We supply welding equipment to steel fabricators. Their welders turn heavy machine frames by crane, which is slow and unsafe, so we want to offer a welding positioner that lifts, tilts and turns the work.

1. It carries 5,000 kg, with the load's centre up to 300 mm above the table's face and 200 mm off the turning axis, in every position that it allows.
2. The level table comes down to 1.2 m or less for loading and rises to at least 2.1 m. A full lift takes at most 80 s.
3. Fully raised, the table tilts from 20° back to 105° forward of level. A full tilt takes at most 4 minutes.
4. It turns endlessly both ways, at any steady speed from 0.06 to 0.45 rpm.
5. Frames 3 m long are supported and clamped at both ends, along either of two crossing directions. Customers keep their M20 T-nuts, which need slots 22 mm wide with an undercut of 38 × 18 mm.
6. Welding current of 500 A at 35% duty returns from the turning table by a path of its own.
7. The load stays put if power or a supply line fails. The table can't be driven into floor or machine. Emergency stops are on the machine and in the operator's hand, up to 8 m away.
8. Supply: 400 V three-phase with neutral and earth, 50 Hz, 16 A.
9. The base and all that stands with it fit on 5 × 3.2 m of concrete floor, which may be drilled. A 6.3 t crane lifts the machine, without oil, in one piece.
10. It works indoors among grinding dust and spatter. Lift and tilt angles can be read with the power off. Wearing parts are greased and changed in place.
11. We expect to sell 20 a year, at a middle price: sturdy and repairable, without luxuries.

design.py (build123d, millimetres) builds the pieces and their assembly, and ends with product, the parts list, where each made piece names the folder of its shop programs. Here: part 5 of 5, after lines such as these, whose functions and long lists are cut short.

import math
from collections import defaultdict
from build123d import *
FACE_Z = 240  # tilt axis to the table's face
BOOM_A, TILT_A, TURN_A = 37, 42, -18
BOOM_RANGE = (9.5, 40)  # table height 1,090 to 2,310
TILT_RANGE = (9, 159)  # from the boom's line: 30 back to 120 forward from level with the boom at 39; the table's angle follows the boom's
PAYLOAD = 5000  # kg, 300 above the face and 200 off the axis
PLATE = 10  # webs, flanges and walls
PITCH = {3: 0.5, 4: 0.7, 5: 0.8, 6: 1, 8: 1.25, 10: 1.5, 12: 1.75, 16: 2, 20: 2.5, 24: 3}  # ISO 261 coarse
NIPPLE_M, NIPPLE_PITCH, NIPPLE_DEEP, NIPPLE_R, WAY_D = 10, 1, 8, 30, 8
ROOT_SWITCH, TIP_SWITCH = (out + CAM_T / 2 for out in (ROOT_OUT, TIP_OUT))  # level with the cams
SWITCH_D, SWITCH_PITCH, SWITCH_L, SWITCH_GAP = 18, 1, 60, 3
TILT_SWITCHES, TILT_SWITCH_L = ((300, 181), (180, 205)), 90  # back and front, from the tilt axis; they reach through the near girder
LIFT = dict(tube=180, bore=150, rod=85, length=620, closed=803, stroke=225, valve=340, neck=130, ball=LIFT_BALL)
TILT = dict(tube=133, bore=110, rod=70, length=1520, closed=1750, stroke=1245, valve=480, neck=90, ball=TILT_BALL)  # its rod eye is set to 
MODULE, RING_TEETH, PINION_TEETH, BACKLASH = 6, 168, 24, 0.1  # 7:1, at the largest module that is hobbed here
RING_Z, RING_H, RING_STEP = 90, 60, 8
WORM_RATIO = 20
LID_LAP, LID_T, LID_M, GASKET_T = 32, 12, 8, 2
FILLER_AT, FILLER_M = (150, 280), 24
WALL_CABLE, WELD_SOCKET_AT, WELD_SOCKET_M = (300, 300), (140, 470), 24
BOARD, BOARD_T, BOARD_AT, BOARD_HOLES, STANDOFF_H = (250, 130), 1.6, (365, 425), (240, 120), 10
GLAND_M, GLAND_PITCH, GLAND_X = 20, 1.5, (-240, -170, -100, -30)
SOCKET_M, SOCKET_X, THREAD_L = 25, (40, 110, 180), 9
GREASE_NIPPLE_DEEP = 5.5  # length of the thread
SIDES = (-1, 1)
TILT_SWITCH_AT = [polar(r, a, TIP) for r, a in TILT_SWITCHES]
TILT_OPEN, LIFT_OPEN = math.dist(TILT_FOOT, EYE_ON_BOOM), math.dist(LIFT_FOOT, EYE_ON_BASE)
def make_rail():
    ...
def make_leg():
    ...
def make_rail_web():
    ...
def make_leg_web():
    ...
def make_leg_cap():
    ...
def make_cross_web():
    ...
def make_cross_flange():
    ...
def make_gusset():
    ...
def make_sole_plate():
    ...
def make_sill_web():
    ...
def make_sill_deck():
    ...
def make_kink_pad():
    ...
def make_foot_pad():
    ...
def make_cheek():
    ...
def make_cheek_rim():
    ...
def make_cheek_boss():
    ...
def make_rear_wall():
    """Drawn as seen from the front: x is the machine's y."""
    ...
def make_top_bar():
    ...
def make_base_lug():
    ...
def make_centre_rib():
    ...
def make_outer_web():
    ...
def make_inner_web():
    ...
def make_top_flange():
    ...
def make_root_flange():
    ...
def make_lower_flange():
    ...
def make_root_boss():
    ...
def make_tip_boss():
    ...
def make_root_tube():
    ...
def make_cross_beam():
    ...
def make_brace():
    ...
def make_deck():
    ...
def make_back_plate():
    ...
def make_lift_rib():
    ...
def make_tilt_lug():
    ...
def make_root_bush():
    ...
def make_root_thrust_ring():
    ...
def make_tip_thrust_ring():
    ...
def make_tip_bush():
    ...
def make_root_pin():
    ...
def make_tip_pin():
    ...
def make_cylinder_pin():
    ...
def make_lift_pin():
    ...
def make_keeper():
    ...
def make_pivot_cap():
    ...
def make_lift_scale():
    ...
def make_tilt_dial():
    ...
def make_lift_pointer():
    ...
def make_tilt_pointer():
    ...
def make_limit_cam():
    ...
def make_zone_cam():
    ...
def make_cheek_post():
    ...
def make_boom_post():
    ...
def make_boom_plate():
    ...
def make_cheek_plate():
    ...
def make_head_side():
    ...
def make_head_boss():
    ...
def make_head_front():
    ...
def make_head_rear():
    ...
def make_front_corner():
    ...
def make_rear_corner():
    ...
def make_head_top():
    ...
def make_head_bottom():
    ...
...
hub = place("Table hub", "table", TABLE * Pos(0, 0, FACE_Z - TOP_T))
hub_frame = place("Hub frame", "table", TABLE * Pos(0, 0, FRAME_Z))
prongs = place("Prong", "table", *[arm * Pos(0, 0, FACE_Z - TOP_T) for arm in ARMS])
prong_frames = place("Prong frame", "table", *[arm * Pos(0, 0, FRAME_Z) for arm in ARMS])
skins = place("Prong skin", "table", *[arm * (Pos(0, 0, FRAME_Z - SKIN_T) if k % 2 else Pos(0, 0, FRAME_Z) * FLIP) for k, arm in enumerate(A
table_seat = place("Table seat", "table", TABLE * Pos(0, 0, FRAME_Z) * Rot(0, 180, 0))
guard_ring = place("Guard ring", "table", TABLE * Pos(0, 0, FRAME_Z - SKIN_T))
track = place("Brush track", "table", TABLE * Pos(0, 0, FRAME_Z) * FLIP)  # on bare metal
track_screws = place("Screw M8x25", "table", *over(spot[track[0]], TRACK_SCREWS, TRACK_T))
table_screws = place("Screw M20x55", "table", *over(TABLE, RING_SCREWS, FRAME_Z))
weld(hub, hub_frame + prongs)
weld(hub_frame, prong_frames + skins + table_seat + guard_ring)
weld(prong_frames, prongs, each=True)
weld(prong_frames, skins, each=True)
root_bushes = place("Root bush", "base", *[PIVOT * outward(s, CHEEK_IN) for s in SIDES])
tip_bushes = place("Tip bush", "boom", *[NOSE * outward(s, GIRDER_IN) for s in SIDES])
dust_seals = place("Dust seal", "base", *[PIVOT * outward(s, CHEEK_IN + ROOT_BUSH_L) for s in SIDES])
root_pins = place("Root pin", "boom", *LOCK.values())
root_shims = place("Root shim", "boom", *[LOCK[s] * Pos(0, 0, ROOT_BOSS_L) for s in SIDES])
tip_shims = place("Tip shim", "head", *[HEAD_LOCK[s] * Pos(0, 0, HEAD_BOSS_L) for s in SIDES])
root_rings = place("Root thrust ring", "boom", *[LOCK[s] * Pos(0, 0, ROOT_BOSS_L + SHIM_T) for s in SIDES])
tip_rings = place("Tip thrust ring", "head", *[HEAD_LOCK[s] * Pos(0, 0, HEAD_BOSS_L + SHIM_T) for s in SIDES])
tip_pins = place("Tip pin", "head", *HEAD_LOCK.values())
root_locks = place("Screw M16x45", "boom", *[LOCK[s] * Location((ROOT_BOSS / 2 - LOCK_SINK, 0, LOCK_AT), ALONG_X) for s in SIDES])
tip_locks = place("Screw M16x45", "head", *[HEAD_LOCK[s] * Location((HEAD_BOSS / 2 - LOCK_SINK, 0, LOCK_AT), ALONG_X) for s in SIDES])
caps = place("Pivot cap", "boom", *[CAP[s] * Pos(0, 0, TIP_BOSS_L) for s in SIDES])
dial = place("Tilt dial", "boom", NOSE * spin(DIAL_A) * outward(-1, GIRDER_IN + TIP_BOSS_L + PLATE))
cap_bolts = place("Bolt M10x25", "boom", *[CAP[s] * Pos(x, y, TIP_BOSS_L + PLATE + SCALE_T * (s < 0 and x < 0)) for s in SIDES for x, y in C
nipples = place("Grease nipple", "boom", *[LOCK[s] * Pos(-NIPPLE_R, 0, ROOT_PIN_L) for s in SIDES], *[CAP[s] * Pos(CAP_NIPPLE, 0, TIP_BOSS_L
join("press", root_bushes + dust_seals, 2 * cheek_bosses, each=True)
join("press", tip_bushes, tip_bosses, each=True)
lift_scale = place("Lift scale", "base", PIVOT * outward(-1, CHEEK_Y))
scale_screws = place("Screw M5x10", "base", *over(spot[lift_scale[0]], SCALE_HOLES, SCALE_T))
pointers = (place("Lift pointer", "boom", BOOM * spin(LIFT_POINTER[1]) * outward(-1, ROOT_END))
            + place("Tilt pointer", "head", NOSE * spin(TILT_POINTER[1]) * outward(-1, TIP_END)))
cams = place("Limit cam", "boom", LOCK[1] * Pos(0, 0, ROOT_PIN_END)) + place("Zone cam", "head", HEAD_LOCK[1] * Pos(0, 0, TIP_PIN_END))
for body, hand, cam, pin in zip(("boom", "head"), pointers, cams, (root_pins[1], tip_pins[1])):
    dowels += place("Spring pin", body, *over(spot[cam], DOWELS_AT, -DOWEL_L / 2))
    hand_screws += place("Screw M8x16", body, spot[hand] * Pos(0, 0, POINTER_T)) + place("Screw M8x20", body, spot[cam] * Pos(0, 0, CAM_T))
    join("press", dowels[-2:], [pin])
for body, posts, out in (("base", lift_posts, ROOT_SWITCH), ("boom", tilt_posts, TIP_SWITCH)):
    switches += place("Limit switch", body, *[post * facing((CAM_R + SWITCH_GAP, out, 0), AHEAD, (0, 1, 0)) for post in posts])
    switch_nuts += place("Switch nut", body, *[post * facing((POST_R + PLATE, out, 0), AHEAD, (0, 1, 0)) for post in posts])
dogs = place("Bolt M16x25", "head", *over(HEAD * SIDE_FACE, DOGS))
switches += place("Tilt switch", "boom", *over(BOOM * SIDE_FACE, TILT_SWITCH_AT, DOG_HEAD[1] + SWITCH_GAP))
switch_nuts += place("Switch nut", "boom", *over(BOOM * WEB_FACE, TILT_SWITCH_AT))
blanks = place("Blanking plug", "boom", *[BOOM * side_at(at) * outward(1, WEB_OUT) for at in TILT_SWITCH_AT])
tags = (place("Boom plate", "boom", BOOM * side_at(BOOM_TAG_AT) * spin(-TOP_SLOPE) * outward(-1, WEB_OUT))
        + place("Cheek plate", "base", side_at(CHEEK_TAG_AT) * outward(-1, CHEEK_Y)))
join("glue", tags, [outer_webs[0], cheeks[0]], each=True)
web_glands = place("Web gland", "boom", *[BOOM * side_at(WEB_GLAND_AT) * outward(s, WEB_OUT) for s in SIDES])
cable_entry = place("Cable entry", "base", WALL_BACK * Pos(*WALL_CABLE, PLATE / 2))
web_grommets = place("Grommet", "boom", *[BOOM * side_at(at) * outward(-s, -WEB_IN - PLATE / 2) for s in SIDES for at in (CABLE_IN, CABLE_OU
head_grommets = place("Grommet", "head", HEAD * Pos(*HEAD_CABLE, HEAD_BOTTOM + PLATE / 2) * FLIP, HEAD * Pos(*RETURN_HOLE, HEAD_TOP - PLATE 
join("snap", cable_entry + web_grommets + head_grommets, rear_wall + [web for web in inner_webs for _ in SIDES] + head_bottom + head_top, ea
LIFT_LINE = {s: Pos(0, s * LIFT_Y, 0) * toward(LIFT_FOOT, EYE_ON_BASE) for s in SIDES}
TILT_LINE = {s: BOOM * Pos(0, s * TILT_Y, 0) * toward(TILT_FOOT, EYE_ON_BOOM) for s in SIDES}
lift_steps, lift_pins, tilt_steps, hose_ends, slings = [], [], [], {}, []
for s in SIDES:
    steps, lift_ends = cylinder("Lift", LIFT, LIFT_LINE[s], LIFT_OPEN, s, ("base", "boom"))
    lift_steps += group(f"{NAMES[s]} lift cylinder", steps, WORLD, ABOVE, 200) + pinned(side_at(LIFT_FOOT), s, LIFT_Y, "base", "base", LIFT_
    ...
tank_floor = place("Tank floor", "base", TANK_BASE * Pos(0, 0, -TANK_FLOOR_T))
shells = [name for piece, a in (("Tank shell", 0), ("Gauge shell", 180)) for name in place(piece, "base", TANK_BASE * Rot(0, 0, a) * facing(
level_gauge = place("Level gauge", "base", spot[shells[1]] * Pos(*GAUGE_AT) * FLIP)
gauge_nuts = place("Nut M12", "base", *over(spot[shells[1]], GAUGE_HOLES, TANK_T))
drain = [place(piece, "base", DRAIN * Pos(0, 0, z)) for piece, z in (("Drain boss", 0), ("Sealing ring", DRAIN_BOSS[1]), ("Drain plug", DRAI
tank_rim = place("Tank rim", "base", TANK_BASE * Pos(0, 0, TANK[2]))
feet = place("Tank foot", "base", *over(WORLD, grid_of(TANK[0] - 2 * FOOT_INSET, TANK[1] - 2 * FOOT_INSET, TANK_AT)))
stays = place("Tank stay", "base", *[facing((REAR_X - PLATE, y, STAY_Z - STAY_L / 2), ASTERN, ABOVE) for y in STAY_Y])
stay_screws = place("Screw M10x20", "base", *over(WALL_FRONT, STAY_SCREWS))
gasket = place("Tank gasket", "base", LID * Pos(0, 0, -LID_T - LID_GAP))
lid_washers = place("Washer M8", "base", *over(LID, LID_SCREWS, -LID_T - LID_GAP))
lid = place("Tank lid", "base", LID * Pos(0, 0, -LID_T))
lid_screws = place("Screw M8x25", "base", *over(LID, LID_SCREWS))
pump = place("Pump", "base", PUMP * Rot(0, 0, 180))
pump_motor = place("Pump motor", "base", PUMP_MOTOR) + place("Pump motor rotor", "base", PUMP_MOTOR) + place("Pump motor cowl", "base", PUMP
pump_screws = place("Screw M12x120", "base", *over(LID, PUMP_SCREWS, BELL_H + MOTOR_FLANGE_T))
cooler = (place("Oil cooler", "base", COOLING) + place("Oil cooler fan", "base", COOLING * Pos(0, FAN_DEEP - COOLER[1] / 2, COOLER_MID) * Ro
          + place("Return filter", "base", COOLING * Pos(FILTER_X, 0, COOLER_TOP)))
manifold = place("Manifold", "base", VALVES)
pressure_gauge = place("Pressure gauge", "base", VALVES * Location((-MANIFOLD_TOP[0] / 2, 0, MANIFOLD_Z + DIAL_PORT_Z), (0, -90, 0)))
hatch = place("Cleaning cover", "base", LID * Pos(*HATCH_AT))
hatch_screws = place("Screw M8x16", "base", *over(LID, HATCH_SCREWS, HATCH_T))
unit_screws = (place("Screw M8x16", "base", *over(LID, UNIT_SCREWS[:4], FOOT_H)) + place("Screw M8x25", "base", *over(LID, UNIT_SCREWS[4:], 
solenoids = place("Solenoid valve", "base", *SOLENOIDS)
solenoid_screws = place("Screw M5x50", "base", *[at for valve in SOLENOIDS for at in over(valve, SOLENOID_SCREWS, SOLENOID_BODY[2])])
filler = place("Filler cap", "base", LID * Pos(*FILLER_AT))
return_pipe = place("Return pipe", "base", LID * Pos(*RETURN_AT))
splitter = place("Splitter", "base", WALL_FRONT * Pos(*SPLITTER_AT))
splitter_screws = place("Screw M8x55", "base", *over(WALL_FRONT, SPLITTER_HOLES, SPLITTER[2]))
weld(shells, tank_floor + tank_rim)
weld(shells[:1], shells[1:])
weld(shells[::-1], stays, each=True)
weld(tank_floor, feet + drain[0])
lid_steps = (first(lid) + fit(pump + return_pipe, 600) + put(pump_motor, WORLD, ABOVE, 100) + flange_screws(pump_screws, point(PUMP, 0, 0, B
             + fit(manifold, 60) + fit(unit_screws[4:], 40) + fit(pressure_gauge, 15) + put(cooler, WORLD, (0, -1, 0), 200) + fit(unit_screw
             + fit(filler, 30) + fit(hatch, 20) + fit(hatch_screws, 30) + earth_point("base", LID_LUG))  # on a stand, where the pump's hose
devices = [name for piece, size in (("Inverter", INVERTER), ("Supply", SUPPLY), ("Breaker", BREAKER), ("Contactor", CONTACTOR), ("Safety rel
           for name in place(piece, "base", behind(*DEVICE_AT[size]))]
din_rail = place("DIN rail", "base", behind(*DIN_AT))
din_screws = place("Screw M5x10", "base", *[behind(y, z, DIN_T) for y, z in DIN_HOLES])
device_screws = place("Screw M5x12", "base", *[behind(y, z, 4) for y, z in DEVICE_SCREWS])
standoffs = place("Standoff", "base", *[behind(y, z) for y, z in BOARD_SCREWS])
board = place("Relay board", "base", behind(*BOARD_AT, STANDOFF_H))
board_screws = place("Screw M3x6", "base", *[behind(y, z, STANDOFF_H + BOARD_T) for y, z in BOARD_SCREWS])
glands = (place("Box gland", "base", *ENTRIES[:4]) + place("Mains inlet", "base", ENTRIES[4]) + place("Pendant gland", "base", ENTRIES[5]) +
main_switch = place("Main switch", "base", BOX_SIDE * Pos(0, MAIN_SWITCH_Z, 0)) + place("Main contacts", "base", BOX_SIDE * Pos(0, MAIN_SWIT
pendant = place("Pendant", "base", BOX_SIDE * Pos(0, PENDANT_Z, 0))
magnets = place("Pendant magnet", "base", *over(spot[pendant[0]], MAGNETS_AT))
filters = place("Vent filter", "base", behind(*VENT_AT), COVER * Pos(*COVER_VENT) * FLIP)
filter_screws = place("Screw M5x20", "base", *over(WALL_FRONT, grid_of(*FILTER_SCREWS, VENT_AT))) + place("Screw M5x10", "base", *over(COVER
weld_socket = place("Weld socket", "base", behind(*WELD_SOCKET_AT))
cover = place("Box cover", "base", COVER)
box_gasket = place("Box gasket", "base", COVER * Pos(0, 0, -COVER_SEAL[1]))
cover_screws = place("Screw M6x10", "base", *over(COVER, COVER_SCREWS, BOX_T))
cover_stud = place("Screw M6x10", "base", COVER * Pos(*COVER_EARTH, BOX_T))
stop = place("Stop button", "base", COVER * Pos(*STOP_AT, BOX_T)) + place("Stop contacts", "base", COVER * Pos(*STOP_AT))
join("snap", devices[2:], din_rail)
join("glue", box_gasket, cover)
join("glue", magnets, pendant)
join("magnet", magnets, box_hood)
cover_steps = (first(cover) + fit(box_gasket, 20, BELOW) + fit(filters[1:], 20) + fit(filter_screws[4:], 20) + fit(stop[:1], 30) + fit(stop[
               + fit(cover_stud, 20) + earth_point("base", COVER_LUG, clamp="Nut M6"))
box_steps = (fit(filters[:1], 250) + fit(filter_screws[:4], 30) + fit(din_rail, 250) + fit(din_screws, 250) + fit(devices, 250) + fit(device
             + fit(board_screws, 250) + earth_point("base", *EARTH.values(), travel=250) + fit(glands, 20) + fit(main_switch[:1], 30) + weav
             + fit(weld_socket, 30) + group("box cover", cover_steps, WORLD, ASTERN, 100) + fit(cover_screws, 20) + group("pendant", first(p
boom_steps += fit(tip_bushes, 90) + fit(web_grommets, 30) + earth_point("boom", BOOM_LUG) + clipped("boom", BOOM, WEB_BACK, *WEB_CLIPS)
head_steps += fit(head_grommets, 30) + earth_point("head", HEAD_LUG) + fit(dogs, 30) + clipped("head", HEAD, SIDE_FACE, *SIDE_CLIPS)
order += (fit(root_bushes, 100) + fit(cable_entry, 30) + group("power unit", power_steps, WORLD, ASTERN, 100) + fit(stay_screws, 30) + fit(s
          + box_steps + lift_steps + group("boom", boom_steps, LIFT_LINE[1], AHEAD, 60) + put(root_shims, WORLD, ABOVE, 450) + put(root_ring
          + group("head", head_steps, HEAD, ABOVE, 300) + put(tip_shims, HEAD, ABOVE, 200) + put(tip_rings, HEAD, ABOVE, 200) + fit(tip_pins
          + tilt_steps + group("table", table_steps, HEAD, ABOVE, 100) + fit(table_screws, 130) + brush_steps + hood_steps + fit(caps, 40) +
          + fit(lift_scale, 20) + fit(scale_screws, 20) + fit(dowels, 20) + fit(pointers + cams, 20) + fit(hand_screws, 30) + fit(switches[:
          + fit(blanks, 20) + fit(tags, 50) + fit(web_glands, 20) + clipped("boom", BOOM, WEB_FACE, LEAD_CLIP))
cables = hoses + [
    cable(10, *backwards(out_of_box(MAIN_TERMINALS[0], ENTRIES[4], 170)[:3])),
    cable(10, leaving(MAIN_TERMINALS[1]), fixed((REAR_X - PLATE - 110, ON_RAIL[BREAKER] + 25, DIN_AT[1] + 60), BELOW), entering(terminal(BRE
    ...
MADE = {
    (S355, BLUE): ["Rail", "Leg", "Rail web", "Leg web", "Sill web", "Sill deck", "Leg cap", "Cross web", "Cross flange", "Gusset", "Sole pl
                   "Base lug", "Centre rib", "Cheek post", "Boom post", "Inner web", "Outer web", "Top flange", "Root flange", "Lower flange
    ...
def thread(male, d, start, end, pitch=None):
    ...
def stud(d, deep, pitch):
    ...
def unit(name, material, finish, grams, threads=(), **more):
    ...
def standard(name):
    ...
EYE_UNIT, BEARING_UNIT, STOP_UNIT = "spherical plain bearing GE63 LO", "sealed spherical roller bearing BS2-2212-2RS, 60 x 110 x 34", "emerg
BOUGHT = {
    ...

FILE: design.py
    "Cable entry": unit("membrane cable entry grommet for a 60 mm hole, 12 cables, IP65", "rubber", "black rubber", 40),
    "Tail lug": unit("angled crimped cable lug, 16 mm2, for M8", "copper", "tin", 14),
    "Mains inlet": unit("keyed mains inlet, 5 pins, 400 V 16 A, M25 x 1.5", "pa6", "red plastic", 90, stud(SOCKET_M, THREAD_L, GLAND_PITCH)),
    "Weld socket": unit("insulated welding socket 70-95, 600 A, M24 x 1.5", "brass", "black plastic", 220, stud(WELD_SOCKET_M, 14, GLAND_PITCH)),
    "Return pipe": unit("tank return fitting M24 x 1.5 with down pipe 18 x 3", "steel", "zinc steel", 620, stud(FILLER_M, LID_T, GLAND_PITCH)),
    "Earth lug": unit("earth ring terminal, crimped, 6 mm2, for M6", "copper", "tin", 3),
    "Lock washer": unit("serrated lock washer DIN6798 A 6.4", "spring steel", "zinc steel", 0.4),
    "Wedge washer": unit("wedge lock washer pair DIN25201 M12", "alloy steel", "zinc steel", 3),
    "Weld lug": unit("crimped cable lug DIN46235, 95 mm2, for M12", "copper", "tin", 70),
    "Washer M8": {"bought": "ISO7089 M8"},
    "Nut M6": {"bought": "ISO4032 M6"},
    "Nut M12": {"bought": "ISO4032 M12"},
    "Dust seal": unit("grease seal VC 85 x 100 x 6, NBR", "rubber NBR", "black rubber", 14),
    "Grommet": unit("rubber grommet for a 60 mm hole, 10 mm wall", "rubber", "black rubber", 25),
    "Stop button": unit(STOP_UNIT, "pa6", "red plastic", 28, [thread(True, 22, (0, 0, -0.5), (0, 0, -13), GLAND_PITCH)]),
    "Stop contacts": unit(STOP_UNIT, "pa6", "grey plastic", 32, [thread(False, 22, (0, 0, 0), (0, 0, -13), GLAND_PITCH)]),
    "Limit switch": unit("inductive limit switch M18x1, 24 V, NPN, normally open, 8 mm range, 200 mA", "brass", "nickel", 70, [thread(True, SWITCH_D, (0, 0, 0), (0, 0, SWITCH_L), SWITCH_PITCH)]),
    "Tilt switch": unit("inductive limit switch M18x1, long body, 24 V, NPN, normally closed, 8 mm range, 200 mA", "brass", "nickel", 95, [thread(True, SWITCH_D, (0, 0, 0), (0, 0, TILT_SWITCH_L), SWITCH_PITCH)]),
    "Switch nut": unit("lock nut M18x1", "brass", "nickel", 8, [thread(False, SWITCH_D, (0, 0, 0), (0, 0, 4), SWITCH_PITCH)]),
    "Brush": unit("copper-graphite brush 32 x 32 with pigtail, 160 A", "copper", "dark brown", 140),
    "Grease nipple": unit("grease nipple M10x1, DIN 71412 A, straight", "zinc steel", "zinc steel", 6.1, stud(NIPPLE_M, GREASE_NIPPLE_DEEP, NIPPLE_PITCH)),
    "Standoff": unit("male-female hexagon standoff M3 x 10 + 6", "brass", "brass", 2, stud(3, 6, PITCH[3]) + [thread(False, 3, (0, 0, STANDOFF_H), (0, 0, STANDOFF_H - 7))]),
}


PLANNED = {post: {"threads": [thread(False, SWITCH_D, (out, 0, 0), (out, 0, PLATE), SWITCH_PITCH)]} for post, out in (("Cheek post", ROOT_SWITCH), ("Boom post", TIP_SWITCH))}
PLANNED["Outer web"] = {"threads": [thread(False, SWITCH_D, (x, z, 0), (x, z, PLATE), SWITCH_PITCH) for x, z in TILT_SWITCH_AT]}

def copies(piece, shape):
    return [location * shape for location in places[piece]]


def hinge(name, on, moves, frame, axis, **more):
    return {"name": name, "type": "hinge", "on": on, "moves": moves, "at": list(frame.position), "axis": list(way(frame, *axis)), **more}


def ram(kind, size, line, length, side, foot_on, eye_on):
    """The swing and the stroke of a cylinder, and the pin that closes its loop."""
    name = f"{NAMES[side]} {kind}"
    stroke = {"name": f"{name} stroke", "type": "slide", "on": f"{name} barrel", "moves": f"{name} rod", "at": list(point(line, size["length"], 0, 0)), "axis": list(way(line, *AHEAD)),
              "range": [size["closed"] - length, size["closed"] + size["stroke"] - length]}
    return [hinge(f"{name} swing", foot_on, f"{name} barrel", line, (0, 1, 0)), stroke], {"between": [f"{name} rod", eye_on], "at": list(point(line, length, 0, 0)), "axis": [0, 1, 0]}


if __name__ == "__main__":
    assembly = Compound(children=[
        *copies("Sole plate", make_sole_plate()),  # Sole plate
        *copies("Kink pad", make_kink_pad()),  # Kink pad
        *copies("Foot pad", make_foot_pad()),  # Foot pad
        *copies("Rail", make_rail()),  # Rail
        *copies("Leg", make_leg()),  # Leg
        *copies("Rail web", make_rail_web()),  # Rail web
        *copies("Leg web", make_leg_web()),  # Leg web
        *copies("Sill web", make_sill_web()),  # Sill web
        *copies("Sill deck", make_sill_deck()),  # Sill deck
        *copies("Leg cap", make_leg_cap()),  # Leg cap
        *copies("Cross flange", make_cross_flange()),  # Cross flange
        *copies("Cross web", make_cross_web()),  # Cross web
        *copies("Gusset", make_gusset()),  # Gusset
        *copies("Base lug", make_base_lug()),  # Base lug
        *copies("Centre rib", make_centre_rib()),  # Centre rib
        *copies("Cheek", make_cheek()),  # Cheek
        *copies("Cheek rim", make_cheek_rim()),  # Cheek rim
        *copies("Cheek boss", make_cheek_boss()),  # Cheek boss
        *copies("Rear wall", make_rear_wall()),  # Rear wall
        *copies("Top bar", make_top_bar()),  # Top bar
        *copies("Cheek post", make_cheek_post()),  # Cheek post
        *copies("Box hood", make_box_hood()),  # Box hood
        *copies("Box floor", make_box_floor()),  # Box floor
        *copies("Box tab", make_box_tab()),  # Box tab
        *copies("Inner web", make_inner_web()),  # Inner web
        *copies("Outer web", make_outer_web()),  # Outer web
        *copies("Top flange", make_top_flange()),  # Top flange
        *copies("Root flange", make_root_flange()),  # Root flange
        *copies("Lower flange", make_lower_flange()),  # Lower flange
        *copies("Root boss", make_root_boss()),  # Root boss
        *copies("Tip boss", make_tip_boss()),  # Tip boss
        *copies("Root tube", make_root_tube()),  # Root tube
        *copies("Lift rib", make_lift_rib()),  # Lift rib
        *copies("Tilt lug", make_tilt_lug()),  # Tilt lug
        *copies("Cross beam", make_cross_beam()),  # Cross beam
        *copies("Brace", make_brace()),  # Brace
        *copies("Deck", make_deck()),  # Deck
        *copies("Back plate", make_back_plate()),  # Back plate
        *copies("Boom post", make_boom_post()),  # Boom post
        *copies("Head top", make_head_top()),  # Head top
        *copies("Head bottom", make_head_bottom()),  # Head bottom
        *copies("Head side", make_head_side()),  # Head side
        *copies("Head boss", make_head_boss()),  # Head boss
        *copies("Head front", make_head_front()),  # Head front
        *copies("Head rear", make_head_rear()),  # Head rear
        *copies("Front corner", make_front_corner()),  # Front corner
        *copies("Rear corner", make_rear_corner()),  # Rear corner
        *copies("Front rib", make_front_rib()),  # Front rib
        *copies("Rear rib", make_rear_rib()),  # Rear rib
        *copies("Bay wall", make_bay_wall()),  # Bay wall
        *copies("Fork rib", make_fork_rib()),  # Fork rib
        *copies("Fork", make_fork()),  # Fork
        *copies("Ring seat", make_ring_seat()),  # Ring seat
        *copies("Drive seat", make_drive_seat()),  # Drive seat
        *copies("Pinion housing", make_pinion_housing()),  # Pinion housing
        *copies("Circlip", make_circlip()),  # Circlip
        *copies("Gearbox case", make_gearbox_case()),  # Gearbox case
        *copies("Gearbox wheel", make_gearbox_wheel()),  # Gearbox wheel
        *copies("Gearbox middle shaft", make_gearbox_middle()),  # Gearbox middle shaft
        *copies("Gearbox worm", make_gearbox_worm()),  # Gearbox worm
        *copies("Turn motor", make_turn_motor()),  # Turn motor
        *copies("Turn motor cowl", make_turn_cowl()),  # Turn motor cowl
        *copies("Turn motor brake", make_turn_brake()),  # Turn motor brake
        *copies("Turn motor rotor", make_turn_rotor()),  # Turn motor rotor
        *copies("Pinion bearing outer", make_bearing_outer()),  # Pinion bearing outer
        *copies("Pinion bearing inner", make_bearing_inner()),  # Pinion bearing inner
        *copies("Pinion shaft", make_pinion_shaft()),  # Pinion shaft
        *copies("Pinion", make_pinion()),  # Pinion
        *copies("Pinion key", make_pinion_key()),  # Pinion key
        *copies("Wheel key", make_wheel_key()),  # Wheel key
        *copies("End washer", make_end_washer()),  # End washer
        *copies("Wedge washer", make_wedge_washer()),  # Wedge washer
        *copies("Slewing ring inner", make_inner_ring()),  # Slewing ring inner
        *copies("Slewing ring gear", make_gear_ring()),  # Slewing ring gear
        *copies("Guard band", make_guard_band()),  # Guard band
        *copies("Guard hood", make_guard_hood()),  # Guard hood
        *copies("Guard lid", make_guard_lid()),  # Guard lid
        *copies("Guard tab", make_guard_tab()),  # Guard tab
        *copies("Brush holder", make_brush_holder()),  # Brush holder
        *copies("Washer M8", make_washer_m8()),  # Washer M8
        *copies("Brush spring", make_brush_spring()),  # Brush spring
        *copies("Brush", make_brush()),  # Brush
        *copies("Link plate", make_link_plate()),  # Link plate
        *copies("Weld lug", make_weld_lug()),  # Weld lug
        *copies("Tail lug", make_tail_lug()),  # Tail lug
        *copies("Table hub", make_table_hub()),  # Table hub
        *copies("Hub frame", make_hub_frame()),  # Hub frame
        *copies("Prong", make_prong()),  # Prong
        *copies("Prong frame", make_prong_frame()),  # Prong frame
        *copies("Prong skin", make_prong_skin()),  # Prong skin
        *copies("Guard ring", make_guard_ring()),  # Guard ring
        *copies("Table seat", make_table_seat()),  # Table seat
        *copies("Brush track", make_brush_track()),  # Brush track
        *copies("Root bush", make_root_bush()),  # Root bush
        *copies("Tip bush", make_tip_bush()),  # Tip bush
        *copies("Root thrust ring", make_root_thrust_ring()),  # Root thrust ring
        *copies("Tip thrust ring", make_tip_thrust_ring()),  # Tip thrust ring
        *copies("Dust seal", make_dust_seal()),  # Dust seal
        *copies("Root pin", make_root_pin()),  # Root pin
        *copies("Tip pin", make_tip_pin()),  # Tip pin
        *copies("Root shim", make_root_shim()),  # Root shim
        *copies("Tip shim", make_tip_shim()),  # Tip shim
        *copies("Pivot cap", make_pivot_cap()),  # Pivot cap
        *copies("Tilt dial", make_tilt_dial()),  # Tilt dial
        *copies("Grease nipple", make_grease_nipple_nipple()),  # Grease nipple
        *copies("Lift scale", make_lift_scale()),  # Lift scale
        *copies("Lift pointer", make_lift_pointer()),  # Lift pointer
        *copies("Limit cam", make_limit_cam()),  # Limit cam
        *copies("Zone cam", make_zone_cam()),  # Zone cam
        *copies("Spring pin", make_spring_pin()),  # Spring pin
        *copies("Tilt pointer", make_tilt_pointer()),  # Tilt pointer
        *copies("Limit switch", make_limit_switch()),  # Limit switch
        *copies("Tilt switch", make_tilt_switch()),  # Tilt switch
        *copies("Blanking plug", make_blanking_plug()),  # Blanking plug
        *copies("Switch nut", make_switch_nut()),  # Switch nut
        *copies("Boom plate", make_boom_plate()),  # Boom plate
        *copies("Cheek plate", make_cheek_plate()),  # Cheek plate
        *copies("Web gland", make_web_gland()),  # Web gland
        *copies("Grommet", make_grommet()),  # Grommet
        *copies("Cable entry", make_cable_entry()),  # Cable entry
        *copies("Cable clip", make_cable_clip()),  # Cable clip
        *copies("Lead clip", make_lead_clip()),  # Lead clip
        *copies("Lift barrel", make_lift_barrel()),  # Lift barrel
        *copies("Lift rod", make_lift_rod()),  # Lift rod
        *copies("Eye race", make_eye_race()),  # Eye race
        *copies("Eye ball", make_eye_ball()),  # Eye ball
        *copies("Lift eye race", make_lift_eye_race()),  # Lift eye race
        *copies("Lift eye ball", make_lift_eye_ball()),  # Lift eye ball
        *copies("Holding valve", make_holding_valve()),  # Holding valve
        *copies("Hose elbow", make_hose_elbow()),  # Hose elbow
        *copies("Cylinder pin", make_cylinder_pin()),  # Cylinder pin
        *copies("Lift pin", make_lift_pin()),  # Lift pin
        *copies("Keeper", make_keeper()),  # Keeper
        *copies("Tilt barrel", make_tilt_barrel()),  # Tilt barrel
        *copies("Tilt rod", make_tilt_rod()),  # Tilt rod
        *copies("Bellows", make_bellows()),  # Bellows
        *copies("Tank floor", make_tank_floor()),  # Tank floor
        *copies("Tank shell", make_tank_shell()),  # Tank shell
        *copies("Gauge shell", make_gauge_shell()),  # Gauge shell
        *copies("Level gauge", make_level_gauge()),  # Level gauge
        *copies("Drain boss", make_drain_boss()),  # Drain boss
        *copies("Sealing ring", make_sealing_ring()),  # Sealing ring
        *copies("Drain plug", make_drain_plug()),  # Drain plug
        *copies("Tank rim", make_tank_rim()),  # Tank rim
        *copies("Tank foot", make_tank_foot()),  # Tank foot
        *copies("Tank stay", make_tank_stay()),  # Tank stay
        *copies("Tank gasket", make_tank_gasket()),  # Tank gasket
        *copies("Tank lid", make_tank_lid()),  # Tank lid
        *copies("Pump", make_pump()),  # Pump
        *copies("Pump motor", make_pump_motor()),  # Pump motor
        *copies("Pump motor rotor", make_pump_rotor()),  # Pump motor rotor
        *copies("Pump motor cowl", make_pump_cowl()),  # Pump motor cowl
        *copies("Oil cooler", make_cooler()),  # Oil cooler
        *copies("Oil cooler fan", make_cooler_fan()),  # Oil cooler fan
        *copies("Return filter", make_return_filter()),  # Return filter
        *copies("Manifold", make_manifold()),  # Manifold
        *copies("Pressure gauge", make_pressure_gauge()),  # Pressure gauge
        *copies("Cleaning cover", make_cleaning_cover()),  # Cleaning cover
        *copies("Solenoid valve", make_solenoid_valve()),  # Solenoid valve
        *copies("Filler cap", make_filler_cap()),  # Filler cap
        *copies("Return pipe", make_return_pipe()),  # Return pipe
        *copies("Splitter", make_splitter()),  # Splitter
        *copies("Lock washer", make_lock_washer()),  # Lock washer
        *copies("Earth lug", make_earth_lug()),  # Earth lug
        *copies("Inverter", make_inverter()),  # Inverter
        *copies("Breaker", make_breaker()),  # Breaker
        *copies("Contactor", make_contactor()),  # Contactor
        *copies("Safety relay", make_safety_relay()),  # Safety relay
        *copies("DIN rail", make_din_rail()),  # DIN rail
        *copies("Main switch", make_main_switch()),  # Main switch
        *copies("Main contacts", make_main_contacts()),  # Main contacts
        *copies("Vent filter", make_vent_filter()),  # Vent filter
        *copies("Supply", make_supply()),  # Supply
        *copies("Standoff", make_standoff()),  # Standoff
        *copies("Relay board", make_relay_board()),  # Relay board
        *copies("Box gland", make_box_gland()),  # Box gland
        *copies("Mains inlet", make_mains_inlet()),  # Mains inlet
        *copies("Control socket", make_control_socket()),  # Control socket
        *copies("Pendant gland", make_pendant_gland()),  # Pendant gland
        *copies("Pendant", make_pendant()),  # Pendant
        *copies("Pendant magnet", make_pendant_magnet()),  # Pendant magnet
        *copies("Weld socket", make_weld_socket()),  # Weld socket
        *copies("Box cover", make_box_cover()),  # Box cover
        *copies("Box gasket", make_box_gasket()),  # Box gasket
        *copies("Stop button", make_stop_button()),  # Stop button
        *copies("Stop contacts", make_stop_contacts()),  # Stop contacts
        *copies("Nut M6", make_nut_m6()),  # Nut M6
        *copies("Nut M12", make_nut_m12()),  # Nut M12
        *copies("Bolt M10x25", screw(standard("Bolt M10x25"))),  # Bolt M10x25
        *copies("Bolt M12x20", screw(standard("Bolt M12x20"))),  # Bolt M12x20
        *copies("Bolt M12x30", screw(standard("Bolt M12x30"))),  # Bolt M12x30
        *copies("Bolt M16x25", screw(standard("Bolt M16x25"))),  # Bolt M16x25
        *copies("Bolt M6x40", screw(standard("Bolt M6x40"))),  # Bolt M6x40
        *copies("Screw M10x20", screw(standard("Screw M10x20"))),  # Screw M10x20
        *copies("Screw M10x25", screw(standard("Screw M10x25"))),  # Screw M10x25
        *copies("Screw M12x120", screw(standard("Screw M12x120"))),  # Screw M12x120
        *copies("Screw M12x55", screw(standard("Screw M12x55"))),  # Screw M12x55
        *copies("Screw M16x45", screw(standard("Screw M16x45"))),  # Screw M16x45
        *copies("Screw M16x60", screw(standard("Screw M16x60"))),  # Screw M16x60
        *copies("Screw M20x55", screw(standard("Screw M20x55"))),  # Screw M20x55
        *copies("Screw M3x6", screw(standard("Screw M3x6"))),  # Screw M3x6
        *copies("Screw M5x10", screw(standard("Screw M5x10"))),  # Screw M5x10
        *copies("Screw M5x12", screw(standard("Screw M5x12"))),  # Screw M5x12
        *copies("Screw M5x20", screw(standard("Screw M5x20"))),  # Screw M5x20
        *copies("Screw M5x50", screw(standard("Screw M5x50"))),  # Screw M5x50
        *copies("Screw M6x10", screw(standard("Screw M6x10"))),  # Screw M6x10
        *copies("Screw M6x12", screw(standard("Screw M6x12"))),  # Screw M6x12
        *copies("Screw M8x12", screw(standard("Screw M8x12"))),  # Screw M8x12
        *copies("Screw M8x16", screw(standard("Screw M8x16"))),  # Screw M8x16
        *copies("Screw M8x20", screw(standard("Screw M8x20"))),  # Screw M8x20
        *copies("Screw M8x25", screw(standard("Screw M8x25"))),  # Screw M8x25
        *copies("Screw M8x55", screw(standard("Screw M8x55"))),  # Screw M8x55
        *copies("Screw M8x65", screw(standard("Screw M8x65"))),  # Screw M8x65
        *copies("Screw M8x70", screw(standard("Screw M8x70"))),  # Screw M8x70
    ])

    rams = [ram("lift", LIFT, LIFT_LINE[s], LIFT_OPEN, s, "base", "boom") for s in SIDES] + [ram("tilt", TILT, TILT_LINE[s], TILT_OPEN, s, "boom", "head") for s in SIDES]
    product = {
        "name": "Hydraulic three-axis welding positioner, 5 t",
        "yearly": 20,

        "pieces": {**{name: {"folder": name.lower().replace(" ", "_"), "material": material, "finish": finish, **PLANNED.get(name, {})} for (material, finish), names in MADE.items() for name in names},
                   **BOUGHT, **{name: {"bought": standard(name)} for name in places if name.startswith(("Screw M", "Bolt M"))}},
        "bodies": dict(bodies),
        "joins": joins,
        # The end switches stop each move, and the cylinders bottom about a degree later; at the tilt's back end the prongs' tips are then still 50 over the boom.
        # With the boom under 36 degrees the zone switches end the tilt sooner (ZONES); each range is listed as it is with the boom up
        "joints": [hinge("lift", "base", "boom", PIVOT, (0, -1, 0), range=[a - BOOM_A for a in BOOM_RANGE]),
                   hinge("tilt", "boom", "head", HEAD, (0, 1, 0), range=[a - BOOM_A - TILT_A for a in TILT_RANGE]),
                   hinge("turn", "head", "table", HEAD * Pos(0, 0, RING_Z + RING_H / 2), ABOVE),
                   hinge("pinion", "head", "pinion", PINION, ABOVE),
                   hinge("middle shaft", "head", "middle shaft", GEARBOX * Pos(*FIRST_AT), (0, 1, 0)),
                   hinge("rotor", "head", "rotor", MOTOR, ABOVE),
                   *[joint for joints, _ in rams for joint in joints]],
        "loops": [loop for _, loop in rams],
        "couples": [{"follows": "pinion", "drive": "turn", "ratio": -RING_TEETH / PINION_TEETH, "between": [pinion[0], ring[1]]},
                    {"follows": "middle shaft", "drive": "pinion", "ratio": WORM_RATIO, "between": [middle[0], wheel[0]], "unit": True},
                    {"follows": "rotor", "drive": "middle shaft", "ratio": WORM_RATIO, "between": [worm[0], middle[0]], "unit": True}],
        "slings": slings,  # the bellows fold between barrel and rod; they never come taut, so they stop nothing
        # Lift and tilt: 20 MPa (21 at the relief valve) on the shortest lever, the tilt on its rod side; the rated load asks 222 and 31 kN m. Speeds are means at 7 litres a minute.
        # Turn: the motor's 10.1 N m through 2,800:1 at 53%, and 110% of that at the inverter's limit, when the gearbox bears 2,440 of its 2,670 N m. The rated load, ring friction and a start in 2 s ask 10.9 kN m.
        "drives": [{"joint": "lift", "by": ["Lift barrel-1", "Lift rod-1"], "rated": 255000, "peak": 270000, "speed": 0.45, "brake": True},
                   {"joint": "tilt", "by": ["Tilt barrel-1", "Tilt rod-1"], "rated": 35000, "peak": 36800, "speed": 0.75, "brake": True},
                   {"joint": "turn", "by": [motor[0], rotor[0]], "rated": 15000, "peak": 16500, "speed": 3, "brake": True}],
        "tools": [{"on": hub[0], "at": list(point(HEAD, 0, 0, FACE_Z)), "payload_kg": PAYLOAD}],
        "cables": cables,
        "order": order,
        "show": [{"move": {"tilt": -TILT_A, "turn": -TURN_A}, "seconds": 1.2}, {"move": {"lift": -27, "tilt": -TILT_A - 27}, "seconds": 1.2},
                 {"move": {"lift": 0, "tilt": -TILT_A}, "seconds": 1.2}, {"move": {"tilt": 35, "turn": 180}, "seconds": 2.6}],
        "spec": {"grams": 5400000, "volts": 400, "watts": 4700,
                 "loads": [{"on": hub[0], "newtons": PAYLOAD * 9.81, "way": [0, 0, -1], "at": list(point(HEAD, 0, 0, FACE_Z))}, {"in": lid[0], "bar": 0.1}]},  # the tank breathes through its cap
    }
